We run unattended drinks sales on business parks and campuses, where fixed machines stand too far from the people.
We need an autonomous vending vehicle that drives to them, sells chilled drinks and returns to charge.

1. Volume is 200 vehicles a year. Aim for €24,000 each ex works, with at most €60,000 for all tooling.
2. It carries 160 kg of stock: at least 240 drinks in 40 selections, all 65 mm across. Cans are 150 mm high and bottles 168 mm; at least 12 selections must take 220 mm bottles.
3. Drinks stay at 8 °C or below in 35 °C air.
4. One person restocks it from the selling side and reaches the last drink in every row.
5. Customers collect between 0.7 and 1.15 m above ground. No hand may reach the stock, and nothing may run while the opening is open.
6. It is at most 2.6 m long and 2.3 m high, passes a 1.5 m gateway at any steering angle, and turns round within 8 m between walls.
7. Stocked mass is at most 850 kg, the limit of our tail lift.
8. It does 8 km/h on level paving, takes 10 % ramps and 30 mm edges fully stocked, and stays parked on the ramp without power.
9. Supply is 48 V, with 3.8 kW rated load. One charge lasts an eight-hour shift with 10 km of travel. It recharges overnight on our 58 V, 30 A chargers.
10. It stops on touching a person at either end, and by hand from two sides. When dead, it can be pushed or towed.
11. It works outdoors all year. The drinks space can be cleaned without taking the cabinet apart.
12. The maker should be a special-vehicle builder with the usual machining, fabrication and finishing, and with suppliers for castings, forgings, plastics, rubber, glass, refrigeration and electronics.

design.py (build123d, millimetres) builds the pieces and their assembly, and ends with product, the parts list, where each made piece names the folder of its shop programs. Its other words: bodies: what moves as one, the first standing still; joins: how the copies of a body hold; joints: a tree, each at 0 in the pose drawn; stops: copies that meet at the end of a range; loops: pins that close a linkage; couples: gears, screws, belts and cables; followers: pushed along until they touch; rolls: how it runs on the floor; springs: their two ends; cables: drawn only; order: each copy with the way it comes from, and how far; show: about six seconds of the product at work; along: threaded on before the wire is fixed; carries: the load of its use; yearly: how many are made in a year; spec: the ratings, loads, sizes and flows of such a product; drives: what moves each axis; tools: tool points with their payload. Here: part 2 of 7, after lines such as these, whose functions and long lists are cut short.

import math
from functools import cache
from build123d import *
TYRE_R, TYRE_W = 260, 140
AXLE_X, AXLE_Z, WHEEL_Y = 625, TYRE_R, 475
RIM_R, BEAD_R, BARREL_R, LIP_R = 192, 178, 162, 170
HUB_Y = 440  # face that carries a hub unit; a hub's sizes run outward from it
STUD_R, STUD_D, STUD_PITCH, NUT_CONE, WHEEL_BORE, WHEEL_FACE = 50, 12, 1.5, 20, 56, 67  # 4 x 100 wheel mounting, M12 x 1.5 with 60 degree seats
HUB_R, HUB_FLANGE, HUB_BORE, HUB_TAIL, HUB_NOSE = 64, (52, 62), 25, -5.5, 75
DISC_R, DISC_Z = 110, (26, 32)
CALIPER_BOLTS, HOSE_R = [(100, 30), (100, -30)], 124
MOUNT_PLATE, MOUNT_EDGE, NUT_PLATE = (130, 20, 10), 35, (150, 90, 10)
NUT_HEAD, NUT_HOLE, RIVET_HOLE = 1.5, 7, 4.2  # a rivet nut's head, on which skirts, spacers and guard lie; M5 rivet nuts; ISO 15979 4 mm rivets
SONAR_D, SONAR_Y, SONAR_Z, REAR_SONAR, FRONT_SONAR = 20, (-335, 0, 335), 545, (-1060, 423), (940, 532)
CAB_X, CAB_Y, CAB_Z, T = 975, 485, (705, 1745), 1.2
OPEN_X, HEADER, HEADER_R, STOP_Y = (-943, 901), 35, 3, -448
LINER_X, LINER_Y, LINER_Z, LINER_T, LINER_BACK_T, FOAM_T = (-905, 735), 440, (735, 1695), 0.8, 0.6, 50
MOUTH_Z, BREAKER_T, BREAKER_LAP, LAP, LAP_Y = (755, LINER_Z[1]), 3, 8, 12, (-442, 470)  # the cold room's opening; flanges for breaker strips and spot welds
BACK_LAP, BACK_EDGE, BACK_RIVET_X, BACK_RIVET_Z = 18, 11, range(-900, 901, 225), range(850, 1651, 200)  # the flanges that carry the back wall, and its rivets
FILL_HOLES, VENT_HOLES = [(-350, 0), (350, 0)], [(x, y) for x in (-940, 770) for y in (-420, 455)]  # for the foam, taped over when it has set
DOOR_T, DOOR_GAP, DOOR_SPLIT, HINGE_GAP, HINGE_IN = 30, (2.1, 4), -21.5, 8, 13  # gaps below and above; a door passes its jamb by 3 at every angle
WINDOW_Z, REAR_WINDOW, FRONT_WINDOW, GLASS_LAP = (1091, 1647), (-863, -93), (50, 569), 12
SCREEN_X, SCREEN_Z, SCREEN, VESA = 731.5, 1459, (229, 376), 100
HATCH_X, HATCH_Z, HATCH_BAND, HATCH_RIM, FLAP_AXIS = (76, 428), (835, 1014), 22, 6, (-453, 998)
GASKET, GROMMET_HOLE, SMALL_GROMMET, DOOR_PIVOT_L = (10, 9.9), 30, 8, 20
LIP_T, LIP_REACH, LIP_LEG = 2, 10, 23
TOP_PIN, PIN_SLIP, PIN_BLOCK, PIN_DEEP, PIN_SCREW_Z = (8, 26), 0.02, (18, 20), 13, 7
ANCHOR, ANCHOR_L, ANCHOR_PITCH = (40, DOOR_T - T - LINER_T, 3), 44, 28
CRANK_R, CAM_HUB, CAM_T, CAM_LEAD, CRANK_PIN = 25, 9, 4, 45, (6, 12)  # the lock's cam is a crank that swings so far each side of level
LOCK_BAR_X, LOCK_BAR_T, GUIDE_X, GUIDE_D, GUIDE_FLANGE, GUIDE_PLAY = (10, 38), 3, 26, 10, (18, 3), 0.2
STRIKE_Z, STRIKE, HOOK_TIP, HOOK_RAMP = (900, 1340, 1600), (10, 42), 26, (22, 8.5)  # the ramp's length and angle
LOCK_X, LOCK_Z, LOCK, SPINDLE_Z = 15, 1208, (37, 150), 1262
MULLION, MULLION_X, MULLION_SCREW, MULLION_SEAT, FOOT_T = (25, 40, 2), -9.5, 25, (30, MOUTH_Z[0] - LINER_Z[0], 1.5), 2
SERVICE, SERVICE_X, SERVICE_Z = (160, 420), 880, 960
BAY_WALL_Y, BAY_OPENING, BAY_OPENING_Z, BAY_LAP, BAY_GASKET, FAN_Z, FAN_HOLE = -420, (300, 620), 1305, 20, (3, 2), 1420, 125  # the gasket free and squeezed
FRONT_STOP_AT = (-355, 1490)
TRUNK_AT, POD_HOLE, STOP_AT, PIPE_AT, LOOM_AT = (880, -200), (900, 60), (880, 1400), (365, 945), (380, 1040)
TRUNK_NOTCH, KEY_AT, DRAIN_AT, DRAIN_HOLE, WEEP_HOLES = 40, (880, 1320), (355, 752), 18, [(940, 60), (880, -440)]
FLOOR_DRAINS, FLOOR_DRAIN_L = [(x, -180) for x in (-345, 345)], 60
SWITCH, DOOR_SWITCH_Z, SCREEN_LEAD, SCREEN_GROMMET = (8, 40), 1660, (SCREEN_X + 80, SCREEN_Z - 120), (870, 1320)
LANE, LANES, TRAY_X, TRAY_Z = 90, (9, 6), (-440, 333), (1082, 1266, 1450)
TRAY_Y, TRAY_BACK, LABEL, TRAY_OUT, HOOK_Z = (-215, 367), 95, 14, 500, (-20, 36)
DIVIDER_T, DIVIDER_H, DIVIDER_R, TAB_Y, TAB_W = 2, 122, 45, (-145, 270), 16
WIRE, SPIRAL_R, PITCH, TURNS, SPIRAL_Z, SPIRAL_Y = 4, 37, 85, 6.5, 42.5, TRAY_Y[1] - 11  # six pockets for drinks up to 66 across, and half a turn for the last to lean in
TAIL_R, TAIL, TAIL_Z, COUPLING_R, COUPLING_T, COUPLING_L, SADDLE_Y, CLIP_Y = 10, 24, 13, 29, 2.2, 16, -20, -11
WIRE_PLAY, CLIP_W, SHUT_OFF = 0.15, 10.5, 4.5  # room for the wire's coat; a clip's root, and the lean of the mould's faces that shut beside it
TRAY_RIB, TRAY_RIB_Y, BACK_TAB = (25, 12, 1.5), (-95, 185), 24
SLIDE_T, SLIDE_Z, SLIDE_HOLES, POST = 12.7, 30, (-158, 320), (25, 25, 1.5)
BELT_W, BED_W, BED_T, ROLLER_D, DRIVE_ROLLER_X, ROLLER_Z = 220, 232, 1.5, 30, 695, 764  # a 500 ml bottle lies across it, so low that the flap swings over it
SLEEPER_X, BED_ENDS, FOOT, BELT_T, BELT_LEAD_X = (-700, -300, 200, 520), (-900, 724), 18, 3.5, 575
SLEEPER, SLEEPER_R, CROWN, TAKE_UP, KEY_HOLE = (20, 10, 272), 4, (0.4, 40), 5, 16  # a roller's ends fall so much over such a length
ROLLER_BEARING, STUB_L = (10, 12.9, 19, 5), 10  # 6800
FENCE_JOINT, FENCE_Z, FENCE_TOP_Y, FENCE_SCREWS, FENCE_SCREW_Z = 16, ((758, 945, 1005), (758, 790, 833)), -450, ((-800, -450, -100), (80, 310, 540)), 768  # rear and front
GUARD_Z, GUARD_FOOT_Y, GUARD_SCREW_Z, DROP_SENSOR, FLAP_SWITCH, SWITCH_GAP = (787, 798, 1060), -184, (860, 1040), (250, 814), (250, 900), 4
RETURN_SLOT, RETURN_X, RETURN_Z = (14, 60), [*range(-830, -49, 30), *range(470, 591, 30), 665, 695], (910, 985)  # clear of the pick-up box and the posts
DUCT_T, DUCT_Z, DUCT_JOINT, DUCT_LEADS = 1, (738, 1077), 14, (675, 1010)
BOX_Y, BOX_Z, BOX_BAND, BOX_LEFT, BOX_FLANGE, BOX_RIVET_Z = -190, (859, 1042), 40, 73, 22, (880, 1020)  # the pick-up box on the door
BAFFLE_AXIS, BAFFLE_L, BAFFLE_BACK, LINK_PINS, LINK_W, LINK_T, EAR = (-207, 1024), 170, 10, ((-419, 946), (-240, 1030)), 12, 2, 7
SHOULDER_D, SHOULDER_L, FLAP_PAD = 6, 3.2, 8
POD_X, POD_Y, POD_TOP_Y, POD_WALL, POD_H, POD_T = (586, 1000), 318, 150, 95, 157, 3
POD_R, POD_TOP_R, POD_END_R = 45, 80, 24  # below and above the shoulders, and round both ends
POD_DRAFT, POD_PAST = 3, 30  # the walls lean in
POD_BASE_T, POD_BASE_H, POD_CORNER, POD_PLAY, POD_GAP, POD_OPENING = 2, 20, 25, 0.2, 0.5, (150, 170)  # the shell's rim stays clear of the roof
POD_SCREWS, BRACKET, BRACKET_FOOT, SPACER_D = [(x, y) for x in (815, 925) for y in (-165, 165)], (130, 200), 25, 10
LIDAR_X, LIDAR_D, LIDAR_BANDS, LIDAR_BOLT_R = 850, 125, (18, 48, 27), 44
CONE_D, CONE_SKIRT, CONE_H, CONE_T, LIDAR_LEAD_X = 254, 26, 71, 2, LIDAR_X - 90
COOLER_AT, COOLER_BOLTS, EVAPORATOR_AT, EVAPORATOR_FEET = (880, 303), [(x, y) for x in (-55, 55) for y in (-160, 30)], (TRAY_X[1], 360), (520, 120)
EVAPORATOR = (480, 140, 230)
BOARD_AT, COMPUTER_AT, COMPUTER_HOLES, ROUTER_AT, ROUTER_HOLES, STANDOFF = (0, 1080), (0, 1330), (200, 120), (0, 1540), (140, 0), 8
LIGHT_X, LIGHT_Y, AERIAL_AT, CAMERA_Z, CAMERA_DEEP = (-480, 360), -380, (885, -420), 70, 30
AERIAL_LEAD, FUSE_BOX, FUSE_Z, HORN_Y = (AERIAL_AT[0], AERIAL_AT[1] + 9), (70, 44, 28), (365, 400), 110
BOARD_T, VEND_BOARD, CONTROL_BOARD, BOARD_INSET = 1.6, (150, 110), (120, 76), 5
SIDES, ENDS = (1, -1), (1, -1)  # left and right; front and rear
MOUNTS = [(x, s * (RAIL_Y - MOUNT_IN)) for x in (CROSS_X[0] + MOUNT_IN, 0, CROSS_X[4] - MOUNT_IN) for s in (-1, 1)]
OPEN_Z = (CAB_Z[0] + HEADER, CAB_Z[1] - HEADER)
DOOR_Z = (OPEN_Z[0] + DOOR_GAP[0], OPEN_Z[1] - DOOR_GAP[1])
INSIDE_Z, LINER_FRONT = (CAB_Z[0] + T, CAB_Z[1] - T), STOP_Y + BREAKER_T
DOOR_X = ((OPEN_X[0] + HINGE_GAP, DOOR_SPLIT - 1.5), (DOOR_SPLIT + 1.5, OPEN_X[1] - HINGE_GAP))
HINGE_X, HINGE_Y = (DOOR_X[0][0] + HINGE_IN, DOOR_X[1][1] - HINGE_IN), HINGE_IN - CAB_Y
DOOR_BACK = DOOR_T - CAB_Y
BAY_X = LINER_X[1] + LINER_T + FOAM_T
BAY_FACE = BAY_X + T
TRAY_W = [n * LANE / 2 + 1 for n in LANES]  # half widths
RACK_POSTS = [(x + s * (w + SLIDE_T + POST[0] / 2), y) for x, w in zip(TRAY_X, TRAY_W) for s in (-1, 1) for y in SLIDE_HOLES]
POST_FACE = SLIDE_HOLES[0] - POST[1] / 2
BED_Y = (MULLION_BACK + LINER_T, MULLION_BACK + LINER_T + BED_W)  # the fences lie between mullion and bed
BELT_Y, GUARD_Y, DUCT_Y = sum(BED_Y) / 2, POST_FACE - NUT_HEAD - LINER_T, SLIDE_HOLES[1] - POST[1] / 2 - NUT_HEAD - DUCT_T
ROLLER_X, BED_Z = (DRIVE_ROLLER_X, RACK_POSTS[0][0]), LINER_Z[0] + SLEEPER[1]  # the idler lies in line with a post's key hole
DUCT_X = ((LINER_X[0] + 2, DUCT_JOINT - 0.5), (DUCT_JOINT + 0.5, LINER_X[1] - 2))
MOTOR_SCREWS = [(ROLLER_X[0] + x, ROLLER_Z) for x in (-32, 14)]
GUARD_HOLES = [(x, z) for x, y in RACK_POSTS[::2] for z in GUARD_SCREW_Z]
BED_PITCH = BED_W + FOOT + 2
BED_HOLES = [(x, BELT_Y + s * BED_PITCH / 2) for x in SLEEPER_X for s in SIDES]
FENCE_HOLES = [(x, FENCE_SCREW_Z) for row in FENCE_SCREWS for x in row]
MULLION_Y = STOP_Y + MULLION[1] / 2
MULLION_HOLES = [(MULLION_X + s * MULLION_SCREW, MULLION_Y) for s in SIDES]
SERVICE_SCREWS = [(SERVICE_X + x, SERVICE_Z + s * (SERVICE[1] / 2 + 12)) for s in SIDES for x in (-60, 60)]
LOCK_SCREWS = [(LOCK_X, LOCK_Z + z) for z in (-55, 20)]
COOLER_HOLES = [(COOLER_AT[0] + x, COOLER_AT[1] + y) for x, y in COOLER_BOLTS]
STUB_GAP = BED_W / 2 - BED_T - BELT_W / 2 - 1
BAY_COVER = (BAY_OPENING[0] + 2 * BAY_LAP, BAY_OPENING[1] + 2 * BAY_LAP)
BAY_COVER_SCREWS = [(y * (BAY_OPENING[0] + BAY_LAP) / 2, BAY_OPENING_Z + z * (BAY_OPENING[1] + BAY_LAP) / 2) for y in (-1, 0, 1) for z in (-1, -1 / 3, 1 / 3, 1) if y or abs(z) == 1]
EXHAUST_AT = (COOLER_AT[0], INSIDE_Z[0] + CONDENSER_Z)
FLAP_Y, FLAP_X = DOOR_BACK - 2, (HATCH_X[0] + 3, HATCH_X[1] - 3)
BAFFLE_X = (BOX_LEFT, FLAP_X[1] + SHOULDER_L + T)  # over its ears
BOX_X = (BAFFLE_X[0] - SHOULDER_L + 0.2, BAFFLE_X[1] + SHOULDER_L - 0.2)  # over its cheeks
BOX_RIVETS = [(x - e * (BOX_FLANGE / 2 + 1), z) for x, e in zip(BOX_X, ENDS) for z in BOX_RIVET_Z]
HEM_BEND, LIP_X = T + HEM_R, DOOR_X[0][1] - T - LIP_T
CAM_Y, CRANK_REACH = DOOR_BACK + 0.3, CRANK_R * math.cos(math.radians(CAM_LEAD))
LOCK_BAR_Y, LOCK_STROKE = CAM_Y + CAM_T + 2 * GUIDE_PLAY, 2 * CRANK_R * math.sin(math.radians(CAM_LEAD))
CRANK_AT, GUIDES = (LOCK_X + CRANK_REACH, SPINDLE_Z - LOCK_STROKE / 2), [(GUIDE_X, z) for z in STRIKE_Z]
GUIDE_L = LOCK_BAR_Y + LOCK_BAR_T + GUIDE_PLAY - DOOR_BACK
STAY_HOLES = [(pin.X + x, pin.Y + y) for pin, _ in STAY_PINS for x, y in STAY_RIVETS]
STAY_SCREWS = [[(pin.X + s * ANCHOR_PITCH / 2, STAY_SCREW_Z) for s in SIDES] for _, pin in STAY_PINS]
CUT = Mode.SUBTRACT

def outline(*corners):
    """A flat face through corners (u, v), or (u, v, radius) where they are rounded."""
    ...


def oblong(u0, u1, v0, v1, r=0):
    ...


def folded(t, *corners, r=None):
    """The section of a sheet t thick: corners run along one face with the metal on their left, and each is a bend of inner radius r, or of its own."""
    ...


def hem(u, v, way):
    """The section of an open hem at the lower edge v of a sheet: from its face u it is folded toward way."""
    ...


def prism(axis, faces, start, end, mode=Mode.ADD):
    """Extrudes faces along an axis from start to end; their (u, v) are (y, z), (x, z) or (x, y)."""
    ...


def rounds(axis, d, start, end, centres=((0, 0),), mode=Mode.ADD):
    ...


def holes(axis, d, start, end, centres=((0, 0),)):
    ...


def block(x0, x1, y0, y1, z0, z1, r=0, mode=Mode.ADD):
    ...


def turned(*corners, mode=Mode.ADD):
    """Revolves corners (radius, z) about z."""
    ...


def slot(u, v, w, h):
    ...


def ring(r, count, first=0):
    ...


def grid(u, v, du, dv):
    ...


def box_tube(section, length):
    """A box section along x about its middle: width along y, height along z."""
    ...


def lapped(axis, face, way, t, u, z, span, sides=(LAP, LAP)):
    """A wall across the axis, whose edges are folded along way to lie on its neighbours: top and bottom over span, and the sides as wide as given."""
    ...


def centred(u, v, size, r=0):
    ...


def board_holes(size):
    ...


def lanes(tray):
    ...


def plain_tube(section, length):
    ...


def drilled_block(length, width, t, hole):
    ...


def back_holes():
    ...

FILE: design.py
def make_roof():
    top, y = CAB_Z[1], CAB_Y - T
    with BuildPart() as roof:
        prism("X", folded(T, (y, top - BACK_LAP), (y, top, T), (-CAB_Y, top), (-CAB_Y, OPEN_Z[1]), (STOP_Y, OPEN_Z[1]), r=HEADER_R), T - CAB_X, CAB_X - T)
        holes("Z", 12.5, OPEN_Z[1], OPEN_Z[1] + T, [(x, HINGE_Y) for x in HINGE_X])
        holes("Z", 16, top - T, top, [(x, HINGE_Y) for x in HINGE_X])  # the reamer and the top pivots pass
        holes("Z", 6.6, top - T, top, POD_SCREWS)
        back_holes()
        holes("Z", GROMMET_HOLE, top - T, top, [POD_HOLE])
        holes("Z", 10, top - T, top, [AERIAL_LEAD])
    return roof.part


def make_cabinet_floor():
    low, y = CAB_Z[0], CAB_Y - T
    with BuildPart() as floor:
        prism("X", folded(T, (STOP_Y, OPEN_Z[0]), (-CAB_Y, OPEN_Z[0]), (-CAB_Y, low), (y, low, T), (y, low + BACK_LAP), r=HEADER_R), T - CAB_X, CAB_X - T)
        holes("Z", 12.5, OPEN_Z[0] - T, OPEN_Z[0], [(x, HINGE_Y) for x in HINGE_X])
        holes("Z", 16, low, low + T, [(x, HINGE_Y) for x in HINGE_X])
        holes("Z", 11, low, low + T, MOUNTS)
        holes("Z", 8.7, low, low + T, COOLER_HOLES)  # M6 clinch nuts
        holes("Z", 8, low, low + T, WEEP_HOLES)  # drain the bay and the recess before it
        holes("Z", DRAIN_HOLE, low, low + T, FLOOR_DRAINS)
        holes("Z", 25, low, low + T, FILL_HOLES)
        holes("Z", 3, low, low + T, VENT_HOLES)
        holes("Z", GROMMET_HOLE, low, low + T, [TRUNK_AT])
        back_holes()
    return floor.part


def lap_notches():
    """Room at a cross wall's rear corners for the flanges of floor and roof."""
    prism("X", [centred(CAB_Y, z, (7 * T, 2 * BACK_LAP + 2)) for z in CAB_Z], -CAB_X, CAB_X, CUT)


def end_wall(end):
    """end: 0 behind, 1 in front; the door's jamb is folded from it, and its flanges lie inside roof, floor and back wall."""
    x, jamb, way = (-CAB_X, CAB_X)[end], OPEN_X[end], ENDS[end]
    corners, sheet = [(x, 0), (x, -CAB_Y), (jamb, -CAB_Y), (jamb, STOP_Y)], sorted((x, x + way * T))
    with BuildPart() as wall:
        prism("Z", folded(T, *corners[::way]), *OPEN_Z)
        lapped("X", x, way, T, (2 * T - CAB_Y, CAB_Y - T), INSIDE_Z, LAP_Y, (0, BACK_LAP))
        prism("X", [oblong(2 * T - CAB_Y, LAP_Y[0] - 3, *CAB_Z), oblong(LAP_Y[1] + 3, CAB_Y - 3.5 * T, *CAB_Z)], *sheet)
        lap_notches()
        back_holes()
        if end:
            prism("X", centred(0, BAY_OPENING_Z, BAY_OPENING, 6), *sheet, CUT)
            holes("X", 5.4, *sheet, BAY_COVER_SCREWS)  # M4 clinch nuts
            holes("X", 22.3, *sheet, [FRONT_STOP_AT])
    return wall.part


def make_rear_wall():
    return end_wall(0)


def make_front_wall():
    return end_wall(1)


def make_back_wall():  # it is riveted to the flanges of floor, roof and end walls, on a bead of sealant
    with BuildPart() as wall:
        block(-CAB_X, CAB_X, CAB_Y - T, CAB_Y, *CAB_Z)
        with BuildSketch(Plane.XZ.offset(-CAB_Y)):
            with Locations((SERVICE_X, SERVICE_Z)):
                RectangleRounded(*SERVICE, 6)
            with Locations(*SERVICE_SCREWS):
                Circle(2.7)  # M4 clinch nuts
            with Locations(STOP_AT, KEY_AT):
                Circle(11.15)  # 22.3 panel holes
            with Locations((KEY_AT[0], KEY_AT[1] + 10.95)):
                Rectangle(3.2, 4)  # the key switch's lug
        extrude(amount=T, mode=CUT)
        back_holes()
    return wall.part


def make_service_cover():
    with BuildPart() as cover:
        with BuildSketch(Plane.XZ.offset(-CAB_Y)):
            with Locations((SERVICE_X, SERVICE_Z)):
                RectangleRounded(SERVICE[0] + 16, SERVICE[1] + 48, 8)
            with Locations(EXHAUST_AT):
                with GridLocations(62, 14, 2, 15):
                    SlotOverall(56, 8, mode=CUT)  # open only to the condenser, inside its collar
            with Locations(*SERVICE_SCREWS):
                Circle(2.25, mode=CUT)
        extrude(amount=-T)
    return cover.part


def bay_plate(start, end):
    prism("X", centred(0, BAY_OPENING_Z, BAY_COVER, 8), start, end)
    holes("X", 4.5, start, end, BAY_COVER_SCREWS)


def make_bay_cover():
    x = CAB_X + BAY_GASKET[1]
    with BuildPart() as cover:
        bay_plate(x, x + T)
        prism("X", centred(0, FAN_Z, (FAN_HOLE, FAN_HOLE), 1), x, x + T, CUT)
    return cover.part


def make_bay_wall():  # shuts the bay off from the door's gaps
    x = (BAY_FACE, CAB_X - T)
    with BuildPart() as wall:
        lapped("Y", BAY_WALL_Y + T, -1, T, x, INSIDE_Z, (x[0] + LAP + 2, x[1] - LAP - 2))
        holes("Y", SMALL_GROMMET, BAY_WALL_Y, BAY_WALL_Y + T, [SCREEN_GROMMET])
    return wall.part


def make_partition():
    with BuildPart() as sheet:
        lapped("X", BAY_X, 1, T, (STOP_Y, CAB_Y - T), INSIDE_Z, (STOP_Y, LAP_Y[1]), (0, LAP))
        lap_notches()
        holes("X", GROMMET_HOLE, BAY_X, BAY_FACE, [PIPE_AT, LOOM_AT])
        holes("X", DRAIN_HOLE, BAY_X, BAY_FACE, [DRAIN_AT])
        holes("X", 4.2, BAY_X, BAY_FACE, [(BOARD_AT[0] + y, BOARD_AT[1] + z) for y, z in board_holes(VEND_BOARD)])
        holes("X", 4.2, BAY_X, BAY_FACE, grid(*COMPUTER_AT, *COMPUTER_HOLES) + grid(*ROUTER_AT, *ROUTER_HOLES)[::2])  # M3 standoffs
    return sheet.part


def liner_deck(end):
    """end: 0 the cold room's floor, 1 its ceiling; the front flange lies behind a breaker rail, and the rear one on the back."""
    z, front = LINER_Z[end], LINER_FRONT + LINER_T
    corners = [(LINER_FRONT, z + BREAKER_LAP), (LINER_FRONT, z), (LINER_Y, z), (LINER_Y, z + LAP)] if end else [(LINER_Y, z - LAP), (LINER_Y, z), (front, z), (front, MOUTH_Z[0])]
    with BuildPart() as deck:
        prism("X", folded(LINER_T, *corners), LINER_X[0] - LAP, LINER_X[1] + LAP)
        holes("Z", RIVET_HOLE, z - 1, z + 1, STAY_HOLES if end else grid(*EVAPORATOR_AT, *EVAPORATOR_FEET))
        holes("Z", NUT_HOLE if end else DRAIN_HOLE, z - 1, z + 1, MULLION_HOLES if end else FLOOR_DRAINS)
    return deck.part


def make_liner_floor():
    return liner_deck(0)


def make_liner_ceiling():
    return liner_deck(1)


def liner_end(end):
    x, bend = LINER_X[end], 2 * LINER_T
    with BuildPart() as wall:
        lapped("X", x, -ENDS[end], LINER_T, (LINER_FRONT, LINER_Y), LINER_Z, (LINER_FRONT + bend, LINER_Y - bend), (BREAKER_LAP, LAP))
        block(x - LAP, x + LAP, LINER_FRONT, LINER_FRONT + bend, LINER_Z[0], MOUTH_Z[0] + 0.5, mode=CUT)  # the floor's upstand passes
        if end:
            holes("X", GROMMET_HOLE, x - 1, x + 1, [PIPE_AT, LOOM_AT])
            holes("X", DRAIN_HOLE, x - 1, x + 1, [DRAIN_AT])
    return wall.part


def make_liner_rear():
    return liner_end(0)


def make_liner_front():
    return liner_end(1)


def make_liner_back():
    with BuildPart() as sheet:
        block(LINER_X[0] - LAP, LINER_X[1] + LAP, LINER_Y, LINER_Y + LINER_BACK_T, LINER_Z[0] - LAP, LINER_Z[1] + LAP)
    return sheet.part


BREAKER_STILE = (BAY_X - LINER_X[1], MOUTH_Z[1] - MOUTH_Z[0])  # width and length
BREAKER_RAIL = (MOUTH_Z[0] - INSIDE_Z[0], LINER_X[1] - LINER_X[0] + 2 * BREAKER_STILE[0])


def breaker(width, length):
    """Plastic between liner and shell, so that no steel crosses the foam; the doors' gaskets lie on it."""
    with BuildPart() as strip:
        Box(length, width, BREAKER_T)
    return strip.part


def make_breaker_rail():
    return breaker(*BREAKER_RAIL)


def make_breaker_stile():
    return breaker(*BREAKER_STILE)


def make_nut_plate():  # tapped M10
    return drilled_block(*NUT_PLATE, 10)


def make_pivot_block():  # reamed for the bush; it reaches under the jamb
    return drilled_block(60, 17, 10, 12)


def make_hinge_block():  # tapped M6
    return drilled_block(18, 18, 10, 6)


def make_pin_block():  # blind, so that the top pivot can't be driven down; its set screw is reached only with the door open
    (w, h), r = PIN_BLOCK, TOP_PIN[0] / 2
    with BuildPart() as holder:
        block(-w / 2, w / 2, -w / 2, w / 2, 0, h)
        turned((0, 0), (r, 0), (r, PIN_DEEP), (0, PIN_DEEP + 0.6 * r), mode=CUT)
        holes("Y", 5, -w, 0, [(0, PIN_SCREW_Z)])  # M5
    return holder.part


def make_rack_post():
    """Lies along x, from its middle; the slides are riveted to +y, and guard or duct wall screwed to -z."""
    middle = sum(LINER_Z) / 2
    with BuildPart() as post:
        box_tube(POST, LINER_Z[1] - LINER_Z[0] - 2 * FOOT_T)
        holes("Y", RIVET_HOLE, -POST[0], POST[0], [(z + SLIDE_Z - middle, 0) for z in TRAY_Z])
        holes("Z", NUT_HOLE, -POST[1], 0, [(z - middle, 0) for z in GUARD_SCREW_Z])
        holes("Z", KEY_HOLE, -POST[1], POST[1], [(ROLLER_Z - middle, 0)])  # a key reaches the idler's inner screw over its whole slot
    return post.part


def make_post_foot():
    with BuildPart() as foot:
        block(-15, 15, -13, 47, 0, FOOT_T, 3)
    return foot.part


def make_mullion():
    with BuildPart() as mullion:
        box_tube(MULLION, MOUTH_Z[1] - MOUTH_Z[0] - 2 * (FOOT_T + NUT_HEAD))
        holes("Y", STRIKE[0], -MULLION[0], MULLION[0], [(z - sum(MOUTH_Z) / 2, 0) for z in STRIKE_Z])
    return mullion.part


def make_mullion_seat():  # level with the sill, so that the mullion comes out for the conveyor
    with BuildPart() as seat:
        box_tube(MULLION_SEAT, 2 * MULLION_SCREW + 16)
        holes("Z", NUT_HOLE, 0, MULLION_SEAT[1], [(s * MULLION_SCREW, 0) for s in SIDES])
    return seat.part


def make_mullion_foot():
    with BuildPart() as foot:
        with BuildSketch():
            RectangleRounded(2 * MULLION_SCREW + 16, MULLION[1], 3)
            with GridLocations(2 * MULLION_SCREW, 0, 2, 1):
                Circle(2.75, mode=CUT)
        extrude(amount=FOOT_T)
    return foot.part


# ---------------------------------------------------------------- doors
def window(k, more=0):
    x0, x1 = (REAR_WINDOW, FRONT_WINDOW)[k]
    return oblong(x0 - more, x1 + more, WINDOW_Z[0] - more, WINDOW_Z[1] + more, 2)


def screen_body(more=0):
    w, h = SCREEN[0] / 2 - 7 + more, SCREEN[1] / 2 - 7 + more
    return oblong(SCREEN_X - w, SCREEN_X + w, SCREEN_Z - h, SCREEN_Z + h, 3)


def lock_body(more=0):
    return slot(LOCK_X, LOCK_Z, LOCK[0] - 13 + 2 * more, LOCK[1] - 13 + 2 * more)


def door_skin(k):
    """k: 0 the rear door, 1 the front one."""
    (x0, x1), (z0, z1) = DOOR_X[k], DOOR_Z
    with BuildPart() as door:
        prism("X", folded(T, (DOOR_BACK, z1), (-CAB_Y, z1), (-CAB_Y, z0), (DOOR_BACK, z0)), x0 + 2 * T, x1 - 2 * T)
        prism("Z", folded(T, (x0, DOOR_BACK), (x0, -CAB_Y), (x1, -CAB_Y), (x1, DOOR_BACK if k else DOOR_BACK - LIP_T)), z0 + 2 * T, z1 - 2 * T)
        prism("Y", [window(k)] + [screen_body(0.5), lock_body(0.3), oblong(*HATCH_X, *HATCH_Z)] * k, -CAB_Y, T - CAB_Y, CUT)
        holes("Z", 6.2, z0, z0 + T, [(HINGE_X[k], HINGE_Y)])
        holes("Z", TOP_PIN[0] + 0.5, z1 - T, z1, [(HINGE_X[k], HINGE_Y)])
    return door.part


def make_rear_door():
    return door_skin(0)


def make_front_door():
    return door_skin(1)


def door_inside(k):
    (x0, x1), (z0, z1), edge = DOOR_X[k], DOOR_Z, T + 0.2
    return oblong(x0 + edge, x1 - edge - (0 if k else LIP_T), z0 + edge, z1 - edge, 2)


def door_panel(k):
    with BuildPart() as panel:
        with BuildSketch(Plane.XZ.offset(-DOOR_BACK)):
            add(door_inside(k))
            add(window(k), mode=CUT)
            with Locations((HINGE_X[k], DOOR_Z[1] - T - PIN_SCREW_Z), *STAY_SCREWS[k], *GUIDES * k):
                Circle(2.75, mode=CUT)  # the key for the top pivot's set screw, and screws into the anchors
            if k:
                with Locations(*BOX_RIVETS):
                    Circle(RIVET_HOLE / 2, mode=CUT)
                add(oblong(HATCH_X[0] - 1, HATCH_X[1] + 1, HATCH_Z[0] - 1, HATCH_Z[1] + 1, 1), mode=CUT)
                with Locations((LOCK_X, SPINDLE_Z), SCREEN_LEAD):
                    Circle(8, mode=CUT)  # the lock's spindle, the screen's lead
                with Locations(*LOCK_SCREWS, *grid(SCREEN_X, SCREEN_Z, VESA, VESA)):
                    Circle(2.25, mode=CUT)  # VESA 100
        extrude(amount=LINER_T)
    return panel.part


def make_rear_door_panel():
    return door_panel(0)


def make_front_door_panel():
    return door_panel(1)


def make_door_lip():  # an angle inside the rear door's rim; the front door shuts over it
    x = LIP_X + LIP_T
    with BuildPart() as lip:
        prism("Z", folded(LIP_T, (x, DOOR_BACK - LIP_LEG), (x, DOOR_BACK), (DOOR_SPLIT + LIP_REACH, DOOR_BACK)), DOOR_Z[0] + 3, DOOR_Z[1] - 3)
    return lip.part


def make_door_anchor():  # bridges the foam, so that the stay and the lock pull on the door's skin
    with BuildPart() as anchor:
        box_tube(ANCHOR, ANCHOR_L)
        holes("Z", 5, 0, ANCHOR[1], [(s * ANCHOR_PITCH / 2, 0) for s in SIDES])  # M5
    return anchor.part


def hatch_opening(more=0):
    (x0, x1), (z0, z1) = HATCH_X, HATCH_Z
    return oblong(x0 + HATCH_RIM - more, x1 - HATCH_RIM + more, z0 + HATCH_RIM - more, z1 - HATCH_BAND + more, 2 + abs(more))


def make_hatch_frame():
    (x0, x1), (z0, z1), y = HATCH_X, HATCH_Z, FLAP_Y
    with BuildPart() as frame:
        prism("X", folded(1, (-CAB_Y, z0), (y, z0), (y, z1), (-CAB_Y, z1)), x0 + 2, x1 - 2)
        prism("Z", folded(1, (x1, -CAB_Y), (x1, y), (x0, y), (x0, -CAB_Y)), z0 + 2, z1 - 2)
        prism("Y", hatch_opening(), y - 1, y, CUT)
    return frame.part


def make_flap():
    (x0, x1), (y, z), root, low = FLAP_X, LINK_PINS[0], 16, HATCH_Z[0] + HATCH_RIM
    with BuildPart() as flap:
        prism("Y", oblong(x0, x1, low + HEM_BEND, HATCH_Z[1] - HATCH_BAND + 2, 3), FLAP_Y, FLAP_Y + T)
        prism("X", hem(FLAP_Y, low, 1), x0 + 3, x1 - 3)
        prism("Y", oblong(x1 - 2 * T, x1, z - root - 2, z + root + 2), FLAP_Y, FLAP_Y + T, CUT)
        prism("Z", folded(T, (x1 - 10, FLAP_Y), (x1, FLAP_Y), (x1, FLAP_Y + 10)), z - root, z + root)
        prism("X", outline((FLAP_Y + 10, z - root), (y + EAR, z - EAR, EAR - 2), (y + EAR, z + EAR, EAR - 2), (FLAP_Y + 10, z + root)), x1 - T, x1)  # the ear that works the baffle
        holes("X", 4, x1 - T, x1, [(y, z)])
    return flap.part


def make_pickup_box():  # its cheeks shut both sides of the flap; the belt carries a drink in under their hems, which trip one that stands
    (x0, x1), (z0, z1), y = BOX_X, BOX_Z, DOOR_BACK + T
    with BuildPart() as box:
        prism("Z", folded(T, (x1 + BOX_FLANGE, y), (x1, y), (x1, BOX_Y), (x0, BOX_Y), (x0, y), (x0 - BOX_FLANGE, y)), z0 + HEM_BEND, z1)
        block(x0, x1, BOX_Y - 2 * T - 2, BOX_Y, z0, z1 - BOX_BAND, mode=CUT)
        prism("Y", [hem(x0 + T, z0, -1), hem(x1 - T, z0, 1)], y + 8, BOX_Y - 2 * T - 2)
        holes("X", SHOULDER_D + 0.2, x0, x1, [BAFFLE_AXIS])
        holes("Y", RIVET_HOLE, DOOR_BACK, y, BOX_RIVETS)
    return box.part


def make_baffle():  # it hangs at the back of the pick-up box, and the opening flap swings it across the drop shaft
    (x0, x1), (y, z), (pin_y, pin_z) = BAFFLE_X, BAFFLE_AXIS, LINK_PINS[1]
    back, low, top = y + BAFFLE_BACK, z - 14, z + 10
    with BuildPart() as baffle:
        prism("Z", folded(T, (x1, y - EAR), (x1, back), (x0, back), (x0, y - EAR)), low, top)
        prism("Y", oblong(x0 + 2 * T + 1, FLAP_X[1] - 3, z - BAFFLE_L + HEM_BEND, low + 5, 3), back - T, back)
        prism("X", hem(back - T, z - BAFFLE_L, 1), x0 + 2 * T + 4, FLAP_X[1] - 6)
        prism("X", outline((y - EAR, low), (y - EAR, top), (y - 2 * EAR, pin_z + EAR), (pin_y - EAR, pin_z + EAR, EAR - 1), (pin_y - EAR, pin_z - EAR, EAR - 1)), x1 - T, x1)  # crank
        holes("X", 4, x0, x1, [BAFFLE_AXIS, LINK_PINS[1]])
    return baffle.part


def make_baffle_link():
    length = math.dist(*LINK_PINS)
    with BuildPart() as link:
        with BuildSketch():
            add(slot(length / 2, 0, length + LINK_W, LINK_W))
            with Locations((0, 0), (length, 0)):
                Circle(SHOULDER_D / 2 + 0.1, mode=CUT)
        extrude(amount=LINK_T / 2, both=True)
    return link.part


def make_lock_cam():  # a crank on the handle's square; it lies in the gaskets' gap, short of the mullion
    with BuildPart() as cam:
        with BuildSketch():
            add(slot(CRANK_R / 2, 0, CRANK_R + 2 * CAM_HUB, 2 * CAM_HUB))
            Rectangle(8.2, 8.2, rotation=-CAM_LEAD, mode=CUT)
            with Locations((CRANK_R, 0)):
                Circle(CRANK_PIN[0] / 2, mode=CUT)
        extrude(amount=CAM_T)
    return cam.part


def make_lock_bar():  # the crank lifts it to unlock; its own weight keeps it down
    (x0, x1), (pin_x, pin_z), wide = LOCK_BAR_X, CRANK_AT, GUIDE_D + 2 * GUIDE_PLAY
    low, top, neck, bulge = STRIKE_Z[0] - LOCK_STROKE - 15, STRIKE_Z[-1] + 30, LOCK_X + CAM_HUB, LOCK_X + CRANK_R + 10
    notch = (SPINDLE_Z - LOCK_STROKE - CAM_HUB, SPINDLE_Z + CAM_HUB)  # round the spindle's washer
    with BuildPart() as bar:
        with BuildSketch(Plane.XZ.offset(-LOCK_BAR_Y)):
            add(outline((x0, low, 3), (x1, low, 3), (x1, notch[0] - 25, 10), (bulge, notch[0] - 10, 10), (bulge, notch[1] + 10, 10), (x1, notch[1] + 25, 10), (x1, top, 3), (x0, top, 3),
                        (x0, notch[1]), (neck, notch[1], 6), (neck, notch[0], 6), (x0, notch[0])))
            for x, z in GUIDES:
                add(slot(x, z - LOCK_STROKE / 2, wide, LOCK_STROKE + wide), mode=CUT)
            add(slot((pin_x + LOCK_X + CRANK_R) / 2, pin_z, CRANK_R - CRANK_REACH + CRANK_PIN[0] + 1.5, CRANK_PIN[0] + 0.3), mode=CUT)
        extrude(amount=-LOCK_BAR_T)
    return bar.part


def make_lock_hook():  # about its strike pin, y inward and z up; its ramp draws the doors 3.3 on to their gaskets
    (ramp, angle), r = HOOK_RAMP, STRIKE[0] / 2
    root, grip, back = LOCK_BAR_Y + LOCK_BAR_T - MULLION_Y, r + GUIDE_PLAY, MULLION[1] / 2 - 1.5
    with BuildPart() as hook:
        prism("X", outline((root, -35), (-r - 3, -30, 3), (-r - 3, r + 2, 4), (grip, r + 2, 4), (grip, ramp - HOOK_TIP, 20), (grip + ramp * math.tan(math.radians(angle)), -HOOK_TIP, 2),
                           (back, -HOOK_TIP, 2), (back, 27, 10), (root, 27)), 0, CAM_T)
    return hook.part


def make_bar_guide():  # from the door's back; its flange holds the lock bar against prying
    r, (flange, t) = GUIDE_D / 2, GUIDE_FLANGE
    with BuildPart() as guide:
        turned((2.75, 0), (r - 0.3, 0), (r, 0.3), (r, GUIDE_L), (flange / 2, GUIDE_L), (flange / 2, GUIDE_L + t), (2.75, GUIDE_L + t))
    return guide.part

# ---------------------------------------------------------------- vending
def tray(k):
    """From its floor's top, midway across."""
    w, (front, y), x = TRAY_W[k], TRAY_Y, lanes(k)
    with BuildPart() as pan:
        prism("Y", folded(T, (-w, DIVIDER_H), (-w, -T), (w, -T), (w, DIVIDER_H)), front + 2 * T, y - 2 * T)
        prism("X", outline((front + 2 * T, -T), (y, -T), (y, DIVIDER_H), (front + 2 * T, DIVIDER_H, DIVIDER_R)), -w, w, Mode.INTERSECT)
        prism("X", folded(T, (front + T, -LABEL), (front + T, -T), (y, -T), (y, TRAY_BACK)), 2 * T - w, w - 2 * T)
        holes("X", RIVET_HOLE, -w, w, [(v, SLIDE_Z) for v in SLIDE_HOLES])
        holes("Y", 16, y - T, y, [(u, SPIRAL_Z) for u in x])
        prism("Y", [oblong(u - 5.2, u + 5.2, SPIRAL_Z + z - 1.8, SPIRAL_Z + z + 1.8) for u in x for z in HOOK_Z], y - T, y, CUT)  # the motors' hooks
        prism("Z", [oblong(u + LANE / 2 - 1.15, u + LANE / 2 + 1.15, v - TAB_W / 2 - 0.1, v + TAB_W / 2 + 0.1) for u in x[:-1] for v in TAB_Y], -T, 0, CUT)
        prism("Y", [oblong(u + LANE / 2 - 1.25, u + LANE / 2 + 1.25, TRAY_BACK - BACK_TAB - 1, TRAY_BACK) for u in x[:-1]], y - T, y, CUT)  # the dividers' back tabs
    return pan.part


def make_rear_tray():
    return tray(0)


def make_front_tray():
    return tray(1)


def make_rear_tray_rib():
    return plain_tube(TRAY_RIB, 2 * TRAY_W[0] - 4 * T)


def make_front_tray_rib():
    return plain_tube(TRAY_RIB, 2 * TRAY_W[1] - 4 * T)


def divider_corners():
    """Two split tabs with barbs snap into the tray's floor; a third, in a slot of its back wall, keeps the divider upright."""
    front, y, w, barb = TRAY_Y[0] + 4, TRAY_Y[1] - 4, TAB_W / 2, 0.7
    prong = [(w, 0), (w, -T - 0.2), (w + barb, -T - 0.2), (w - 1.5, -8), (2, -8), (2, 18)]
    tabs = [(v + s * u, z) for v in TAB_Y for s, some in ((-1, prong), (1, prong[::-1])) for u, z in some]
    reliefs = []
    for u, z in tabs:
        v = min(TAB_Y, key=lambda at: abs(at - u))
        step = [(u + math.copysign(3, u - v), 0), (u + math.copysign(3, u - v), 18), (u, 18)]
        reliefs += (step if u < v else step[::-1]) if z == 0 else [(u, z)]
    back = [(y, TRAY_BACK - BACK_TAB), (y + 9, TRAY_BACK - BACK_TAB, 2), (y + 9, TRAY_BACK, 2), (y, TRAY_BACK)]
    return [(front, 0), *reliefs, (y, 0), *back, (y, DIVIDER_H, 10), (front, DIVIDER_H, DIVIDER_R)]


def make_divider():
    with BuildPart() as divider:
        prism("Z", outline(*divider_corners()), -DIVIDER_T / 2, DIVIDER_T / 2)
    return divider.part


def make_spiral():
    """A left-hand coil along z; its tail is a hairpin round the coupling's hub."""
    leg = SPIRAL_R - TAIL_R
    with BuildPart() as spiral:
        coil = Rot(0, 0, -90) * Edge.make_helix(PITCH, TURNS * PITCH, SPIRAL_R, center=(0, 0, TAIL_Z), lefthand=True)
        with BuildSketch(Plane.YZ) as section:
            with Locations((-SPIRAL_R, TAIL_Z)):
                Circle(WIRE / 2)
        sweep(path=coil, is_frenet=True)
        revolve(section.sketch.faces()[0], Axis((0, -leg, 0), (0, 0, 1)), 90)
        rounds("Y", WIRE, -leg, 0, [(TAIL_R, TAIL_Z)])
        revolve(Plane.XZ * Pos(TAIL_R, TAIL_Z) * Face(Wire.make_circle(WIRE / 2)), Axis.Z, 180)
        rounds("Y", WIRE, -TAIL, 0, [(-TAIL_R, TAIL_Z)])
    return spiral.part


def make_saddle():
    """A notched rib across the wire, which runs along y."""
    r, top = WIRE / 2 + WIRE_PLAY, TAIL_Z + 3
    with BuildPart() as saddle:
        extrude(oblong(-6, 6, -1.1, 1.1), amount=top, dir=(0, 0, 1), taper=0.6)
        holes("Y", 2 * r, -2, 2, [(0, TAIL_Z)])
        prism("Y", outline((-r, TAIL_Z), (r, TAIL_Z), (r + 0.4, top), (-r - 0.4, top)), -2, 2, CUT)
    return saddle.part


CLIPS = [Pos(s * TAIL_R, CLIP_Y) * Rot(0, 0, 90 - 90 * s) for s in SIDES]
CLIP_FACE = WIRE / 2 + WIRE_PLAY
BARB_Z = TAIL_Z + CLIP_FACE
CLIP_TOP = BARB_Z + 4.5


def shut_off(z):
    return z * math.tan(math.radians(SHUT_OFF))


def tapered(*corners):
    """A clip's section, drawn out to a width that narrows from its root."""
    root, tip = CLIP_W / 2, CLIP_W / 2 - shut_off(CLIP_TOP)
    with BuildPart() as part:
        prism("Y", outline(*corners), -root, root)
        prism("X", outline((-root, 0), (root, 0), (tip, CLIP_TOP), (-tip, CLIP_TOP)), -CLIP_W, CLIP_W, Mode.INTERSECT)
    return part.part


def make_clip():
    """A hook whose barb reaches past the wire's crown."""
    return tapered((CLIP_FACE + 0.2, 0), (4, 0), (3.8, CLIP_TOP), (2.3, CLIP_TOP), (-0.35, BARB_Z + 0.6), (-0.4, BARB_Z), (CLIP_FACE, BARB_Z))


def clip_window():
    """The room under a barb, which a blade of the mould fills."""
    return tapered((-2, 0), (CLIP_FACE + 0.2, 0), (CLIP_FACE, BARB_Z), (shut_off(BARB_Z) - 2, BARB_Z))


def make_coupling():
    hub = TAIL_R - WIRE / 2 - WIRE_PLAY
    with BuildPart() as coupling:
        turned((0, 0), (COUPLING_R, 0), (COUPLING_R - 0.1, COUPLING_T), (hub, COUPLING_T, 0.8), (hub - 0.15, COUPLING_L), (0, COUPLING_L))
        with Locations((-TAIL_R, SADDLE_Y, 0), (TAIL_R, SADDLE_Y, 0), Pos(0, TAIL_R) * Rot(0, 0, 90)):
            add(make_saddle())
        with Locations(*CLIPS):
            add(make_clip())
            add(clip_window(), mode=CUT)
        with BuildSketch(Plane.XY.offset(2)) as bore:
            Circle(5.05)
            with Locations((0, 9.05)):
                Rectangle(11, 10, mode=CUT)  # the flat of the motor's shaft
        extrude(bore.sketch, amount=-2, mode=CUT)
        extrude(bore.sketch, amount=COUPLING_L, taper=-0.6, mode=CUT)
    return coupling.part


def make_sleeper():  # bedded in sealant; it holds the conveyor off the floor, and the ribs of the belt's return run ride over its round edges
    w, h, length = SLEEPER
    with BuildPart() as sleeper:
        prism("X", centred(0, 0, (w, h), SLEEPER_R), -length / 2, length / 2)
        holes("Z", 5, -h, h, [(s * BED_PITCH / 2, 0) for s in SIDES])  # M5
    return sleeper.part


def make_conveyor_bed():
    (y0, y1), low, top = BED_Y, BED_Z, ROLLER_Z + ROLLER_D / 2
    with BuildPart() as bed:
        prism("X", folded(BED_T, (y0 - FOOT, low), (y0 + BED_T, low), (y0 + BED_T, top - BED_T), (y1 - BED_T, top - BED_T), (y1 - BED_T, low), (y1 + FOOT, low)), *BED_ENDS)
        for x in ROLLER_X:
            block(x - ROLLER_D, x + ROLLER_D, y0, y1, top - 2 * BED_T, top, mode=CUT)  # the rollers' room
        block(MULLION_X - 38, MULLION_X + 38, y0 - FOOT, y0 + BED_T, low, low + 2 * BED_T + 2, mode=CUT)
        for x, y in RACK_POSTS[::2]:
            block(x - 35, x + 35, y1 - BED_T, y1 + FOOT, low, low + 2 * BED_T + 2, mode=CUT)
        prism("Y", slot(ROLLER_X[1], ROLLER_Z, 2 * TAKE_UP + 5.5, 5.5), y0, y1, CUT)  # tensions and tracks the belt
        holes("Y", 5.5, BELT_Y, y1, [(ROLLER_X[0], ROLLER_Z)])
        holes("Y", 11, y0, BELT_Y, [(ROLLER_X[0], ROLLER_Z)])
        holes("Y", 5.4, y0, BELT_Y, MOTOR_SCREWS + FENCE_HOLES)  # M4 clinch nuts
        holes("Y", SMALL_GROMMET, y0, y1, [(BELT_LEAD_X, ROLLER_Z)])
        holes("Z", 5.5, low, low + BED_T, BED_HOLES)
    return bed.part


def fence(k):
    """k: 0 the rear fence, which runs on past the mullion's back, 1 the low one under the flap; their tops slope up to the doors."""
    y, (low, knee, top) = BED_Y[0], FENCE_Z[k]
    x0, x1 = ((LINER_X[0] + 10, FENCE_JOINT), (FENCE_JOINT, LINER_X[1] - 2))[k]
    with BuildPart() as sheet:
        prism("X", folded(LINER_T, (y, low), (y, knee), (FENCE_TOP_Y, top)), x0, x1)
        if k:
            block(BELT_LEAD_X - 15, x1, y - 1, y, low, knee - 7, mode=CUT)  # the motor and its lead
        else:
            block(x0, ROLLER_X[1] + 16, y - 1, y, low, ROLLER_Z + 12, mode=CUT)  # the tensioning screw
            block(MULLION_X - MULLION[0] / 2 - 1, x1, FENCE_TOP_Y - 2, y, knee - 3, top + 2, mode=CUT)
        holes("Y", 4.5, y - 1, y, [(x, FENCE_SCREW_Z) for x in FENCE_SCREWS[k]])
    return sheet.part


def make_rear_fence():
    return fence(0)


def make_front_fence():
    return fence(1)


def roller(driven):
    r, h, seat, wide = ROLLER_D / 2, BELT_W / 2 + 1, ROLLER_BEARING[2] / 2 - 0.04, ROLLER_BEARING[3]
    crown = [(r - CROWN[0] - 0.5, h), (r - CROWN[0], h - 0.5), (r, h - CROWN[1])]  # keeps the belt in the middle, whichever way it runs
    end = [(0, h - wide - 2), (8, h - wide - 2), (8, h - wide), (seat, h - wide), (seat, h - 0.5), (seat + 0.5, h), *crown]
    drive = [(0, h - 20.4), (4, h - 18), (4, h), *crown]
    with BuildPart() as part:
        turned(*(drive if driven else end), *[(u, -z) for u, z in end[::-1]])
        if driven:
            holes("X", 4, 0, r, [(0, h - 6)])  # M4 set screw
    return part.part


def make_drive_roller():
    return roller(True)


def make_idler_roller():
    return roller(False)


def make_roller_stub():
    """From the bed's cheek inward; tapped M5."""
    gap, seat = STUB_GAP, ROLLER_BEARING[0] / 2 - 0.01
    with BuildPart() as stub:
        turned((2.5, 0), (6.3, 0), (6.3, gap), (seat, gap), (seat, STUB_L - 0.5), (seat - 0.5, STUB_L), (2.5, STUB_L))
    return stub.part


def make_guard():  # leads a falling drink on to the belt
    with BuildPart() as guard:
        prism("X", folded(LINER_T, (GUARD_Y, GUARD_Z[2]), (GUARD_Y, GUARD_Z[1]), (GUARD_FOOT_Y, GUARD_Z[0])), GUARD_HOLES[0][0] - 12, LINER_X[1] - 4)
        holes("Y", 5.5, GUARD_Y, POST_FACE, GUARD_HOLES)
        holes("Y", SONAR_D, GUARD_Y, POST_FACE, [DROP_SENSOR, FLAP_SWITCH])
        prism("Y", [slot(x, z, *RETURN_SLOT) for x in RETURN_X for z in RETURN_Z], GUARD_Y, POST_FACE, CUT)  # the air's way back to the fans
    return guard.part


def duct_wall(k):
    """k: 0 behind, 1 in front. Under the lowest trays it parts the fans' side of the evaporator from its outlet, so that the air
    must rise behind the trays, pass forward over the drinks, fall behind the glass and return through the guard."""
    (x0, x1), (low, top) = DUCT_X[k], DUCT_Z
    with BuildPart() as wall:
        prism("X", folded(DUCT_T, (DUCT_Y + DUCT_T, low), (DUCT_Y + DUCT_T, top), (DUCT_Y - LAP, top)), x0, x1)
        holes("Y", 5.5, DUCT_Y, DUCT_Y + DUCT_T, GUARD_HOLES[4 * k:4 * k + 4])
        if k:
            prism("Y", centred(EVAPORATOR_AT[0], LINER_Z[0], (EVAPORATOR[0] + 3, 2 * EVAPORATOR[2] + 3), 2), DUCT_Y, DUCT_Y + DUCT_T, CUT)
            holes("Y", GROMMET_HOLE, DUCT_Y, DUCT_Y + DUCT_T, [DUCT_LEADS])
    return wall.part


def make_rear_duct_wall():
    return duct_wall(0)


def make_front_duct_wall():
    return duct_wall(1)


# ---------------------------------------------------------------- roof pod, about the roof's top
def leaned(z):
    """How far the pod's walls have leaned in at z."""
    return z * math.tan(math.radians(POD_DRAFT))


@cache
def pod_form():
    """The pod's outside as one solid; it runs on below the roof."""
    (x0, x1), low, high = POD_X, -POD_PAST, POD_H + POD_PAST
    half = [(POD_Y - leaned(low), low), (POD_Y - leaned(POD_WALL), POD_WALL, POD_R), (POD_TOP_Y, POD_H, POD_TOP_R)]
    with BuildPart() as form:
        prism("X", outline(*half, *[(-c[0], *c[1:]) for c in half[::-1]]), x0 - POD_PAST, x1 + POD_PAST)
        prism("Y", outline((x0 + leaned(low), low), (x1 - leaned(low), low), (x1 - leaned(high), high), (x0 + leaned(high), high)), -2 * POD_Y, 2 * POD_Y, Mode.INTERSECT)
        faces = form.faces().sort_by(Axis.X)
        fillet([edge for end in (faces[0], faces[-1]) for edge in end.edges() if edge.center().Z > 0], POD_END_R)
    return form.part.solid()


def camera_seat():
    return Pos(POD_X[1] - leaned(CAMERA_Z), 0, CAMERA_Z) * Rot(0, 90 - POD_DRAFT, 0)


def make_pod_shell():
    """One smooth skin, with no fastener in sight."""
    with BuildPart() as shell:
        add(pod_form())
        add(pod_form().offset_3d(None, -POD_T), mode=CUT)
        block(POD_X[0] - POD_PAST, POD_X[1] + POD_PAST, -2 * POD_Y, 2 * POD_Y, -2 * POD_PAST, POD_GAP, mode=CUT)
        holes("Z", SPACER_D + 1, POD_H - 2 * POD_T, POD_H, [(LIDAR_X + x, y) for x, y in ring(LIDAR_BOLT_R, 3)])  # under the cone
        holes("Z", SONAR_D, POD_H - 2 * POD_T, POD_H, [(LIDAR_LEAD_X, 0)])
        with Locations(camera_seat()):
            Cylinder(SONAR_D / 2, 4 * POD_T, mode=CUT)
    return shell.part


def make_pod_base():  # its flanges are bonded into the shell's rim, and its open corners drain it
    inset, h = POD_T + POD_PLAY, POD_BASE_H
    x0, x1, y = POD_X[0] + inset, POD_X[1] - inset, POD_Y - inset
    with BuildPart() as base:
        prism("X", folded(POD_BASE_T, (leaned(h) - y, h), (-y, 0), (y, 0), (y - leaned(h), h)), x0 + POD_CORNER, x1 - POD_CORNER)
        prism("Y", folded(POD_BASE_T, (x0 + leaned(h), h), (x0, 0), (x1, 0), (x1 - leaned(h), h)), POD_CORNER - y, y - POD_CORNER)
        prism("Z", centred(LIDAR_X, 0, POD_OPENING, 10), 0, POD_BASE_T, CUT)  # the leads and the inertial unit pass
        block(x0 + 2 * POD_CORNER, LIDAR_X - POD_OPENING[0] / 2 - POD_CORNER, 2 * POD_CORNER - y, y - 2 * POD_CORNER, 0, POD_BASE_T, 10, CUT)
        holes("Z", 8.7, 0, POD_BASE_T, POD_SCREWS)  # M6 clinch nuts
    return base.part


def make_lidar_bracket():  # a bridge on the base, so that the lidar stands on metal and not on the shell
    (length, width), low, top = BRACKET, POD_BASE_T, POD_H - POD_T - POD_BASE_T
    y = width / 2
    with BuildPart() as bracket:
        prism("X", folded(POD_BASE_T, (-y - BRACKET_FOOT, low), (-y, low), (-y, top), (y, top), (y, low), (y + BRACKET_FOOT, low)), -length / 2, length / 2)
        holes("Z", 5.5, top, POD_H, ring(LIDAR_BOLT_R, 3))
    return bracket.part


def cone_corners():
    return [(CONE_D / 2, 0), (CONE_D / 2, CONE_SKIRT), (LIDAR_D / 2 + 6, CONE_H), (5, CONE_H)]


def make_lidar_cone():
    with BuildPart() as cone:
        revolve(Plane.XZ * folded(CONE_T, *cone_corners(), r=4), Axis.Z)
        holes("Z", 5.5, CONE_H - CONE_T, CONE_H, ring(LIDAR_BOLT_R, 3))
        holes("X", 9, -CONE_D, -CONE_D / 2 + 5, [(0, 11)])  # the lidar's lead
    return cone.part


def bare_board(size):
    with BuildPart() as board:
        with BuildSketch():
            Rectangle(*size)
            with Locations(*board_holes(size)):
                Circle(1.6, mode=CUT)
        extrude(amount=BOARD_T)
    return board.part


def make_vending_board():
    return bare_board(VEND_BOARD)


def make_control_board():
    return bare_board(CONTROL_BOARD)


# ---------------------------------------------------------------- bought: wheels, brakes and drives, in a hub's frame (z outward from HUB_Y)
WHEEL_MID = WHEEL_Y - HUB_Y
WHEEL_FRONT, NUT_SEAT, CONE_DEEP = WHEEL_MID + 66, WHEEL_FACE + 13, (NUT_CONE - STUD_D - 2) / 2 / math.tan(math.radians(30))


def make_wheel():
    a, b, front = WHEEL_MID - 68, WHEEL_MID + 68, WHEEL_FRONT
    narrow = outline((66, -12, 3), (LIP_R - 6, -41, 7), (LIP_R + 2, 0, 120), (LIP_R - 6, 41, 7), (66, 12, 3))
    wide = outline((165, 51, 7), (150, 98, 160), (98, 150, 160), (51, 165, 7), (21, 72, 30), (23, 49, 10), (49, 23, 10), (72, 21, 30))
    with BuildPart() as wheel:
        turned((WHEEL_BORE / 2, WHEEL_FACE), (72, WHEEL_FACE), (115, front - 17), (LIP_R + 2, front - 17), (LIP_R + 2, front), (WHEEL_BORE / 2, front))
        prism("Z", [Rot(0, 0, 90 * k) * f for k in range(4) for f in (narrow, wide)], WHEEL_FACE, front, CUT)
        prism("Z", [Rot(0, 0, 90 * k) * slot(STUD_R + 11, 0, 50, 28) for k in range(4)], NUT_SEAT, front, CUT)
        holes("Z", STUD_D + 2, WHEEL_FACE, front, ring(STUD_R, 4))
        with Locations(*[(x, y, NUT_SEAT) for x, y in ring(STUD_R, 4)]):
            Cone(STUD_D / 2 + 1, NUT_CONE / 2, CONE_DEEP, align=(Align.CENTER, Align.CENTER, Align.MAX), mode=CUT)
        turned((RIM_R, a, 2), (RIM_R, a + 8), (BEAD_R, a + 8), (BEAD_R, a + 30), (BARREL_R + 5, a + 42), (BARREL_R + 5, b - 48), (BEAD_R, b - 36), (BEAD_R, b - 8), (RIM_R, b - 8), (RIM_R, b, 3),
               (RIM_R - 8, b), (RIM_R - 10, front), (LIP_R, front), (LIP_R, b - 36), (BARREL_R, b - 46), (BARREL_R, a + 40), (BEAD_R - 5, a + 28), (BEAD_R - 5, a))
    return wheel.part


def make_tyre():
    def casing(less):
        w = TYRE_W / 2 - less
        half = [(BEAD_R, min(60, w - 8)), (RIM_R + 1, min(60, w - 8)), (RIM_R + 3, w - 3, 2), (218, w, 40), (TYRE_R - 3 - less, w - 5, 22 - less), (TYRE_R - less, 22, 200)]
        return [(r, WHEEL_MID + s * z, *k) for s, some in ((1, half), (-1, half[::-1])) for r, z, *k in some]

    with BuildPart() as tyre:
        turned(*casing(0))
        turned(*casing(11), mode=CUT)
        for z in (-32, -11, 11, 32):
            turned((TYRE_R - 6, WHEEL_MID + z - 3), (TYRE_R + 1, WHEEL_MID + z - 3), (TYRE_R + 1, WHEEL_MID + z + 3), (TYRE_R - 6, WHEEL_MID + z + 3), mode=CUT)
        sipes = [Plane.XZ * outline((TYRE_R - 6, WHEEL_MID + s * 40), (TYRE_R + 2, WHEEL_MID + s * 40), (TYRE_R + 2, WHEEL_MID + s * 72), (TYRE_R - 17, WHEEL_MID + s * 72), (TYRE_R - 8, WHEEL_MID + s * 56)) for s in SIDES]
        extrude([Rot(0, 0, 7.5 * k + 3.75) * f for k in range(48) for f in sipes], amount=1.5, both=True, mode=CUT)  # shoulder blocks
    return tyre.part


def make_wheel_cap():
    with BuildPart() as cap:
        turned((0, WHEEL_FRONT + 12), (22, WHEEL_FRONT + 11, 8), (32, WHEEL_FRONT + 3), (32, WHEEL_FRONT), (WHEEL_BORE / 2, WHEEL_FRONT), (WHEEL_BORE / 2, WHEEL_FRONT - 10), (25, WHEEL_FRONT - 10), (25, WHEEL_FRONT + 4), (0, WHEEL_FRONT + 8))
        prism("Z", [Rot(0, 0, 36 * k) * oblong(25, 33, -3, 3) for k in range(10)], WHEEL_FRONT + 4, WHEEL_FRONT + 12, CUT)  # notches round its rim
    return cap.part


def make_wheel_stud():
    back, face = HUB_FLANGE
    with BuildPart() as stud:
        turned((0, back - 3), (8.5, back - 3), (8.5, back), (6.02, back), (6.02, face), (6, face), (6, NUT_SEAT + 12), (5.2, NUT_SEAT + 13), (0, NUT_SEAT + 13))
    return stud.part


def make_brake_disc():
    (a, b), face = DISC_Z, HUB_FLANGE[1]
    with BuildPart() as disc:
        turned((WHEEL_BORE / 2 + 0.1, face), (HUB_R + 2, face), (HUB_R + 2, a), (DISC_R, a), (DISC_R, b), (HUB_R + 6, b), (HUB_R + 6, WHEEL_FACE), (WHEEL_BORE / 2 + 0.1, WHEEL_FACE))
        holes("Z", STUD_D + 0.6, face, WHEEL_FACE, ring(STUD_R, 4))
        holes("Z", 7, a, b, ring(98, 8) + ring(86, 8, 22.5))
    return disc.part


def make_caliper():
    with BuildPart() as caliper:
        prism("Z", outline((74, -44, 6), (118, -44, 12), (134, -22, 14), (134, 22, 14), (118, 44, 12), (74, 44, 6)), 0, 46)
        rounds("Z", 44, 46, 54, [(100, 0)])  # the outer piston's boss
        holes("Z", 2 * DISC_R + 5, DISC_Z[0] - 0.3, DISC_Z[1] + 0.3)
        holes("Z", 8, 0, 18, CALIPER_BOLTS)
        rounds("Z", 12, -8, 0, [(HOSE_R, 0)])  # hose union
    return caliper.part


def plain_ring(bore, outside, start, end):
    with BuildPart() as part:
        turned((bore / 2, start), (outside / 2, start), (outside / 2, end), (bore / 2, end))
    return part.part
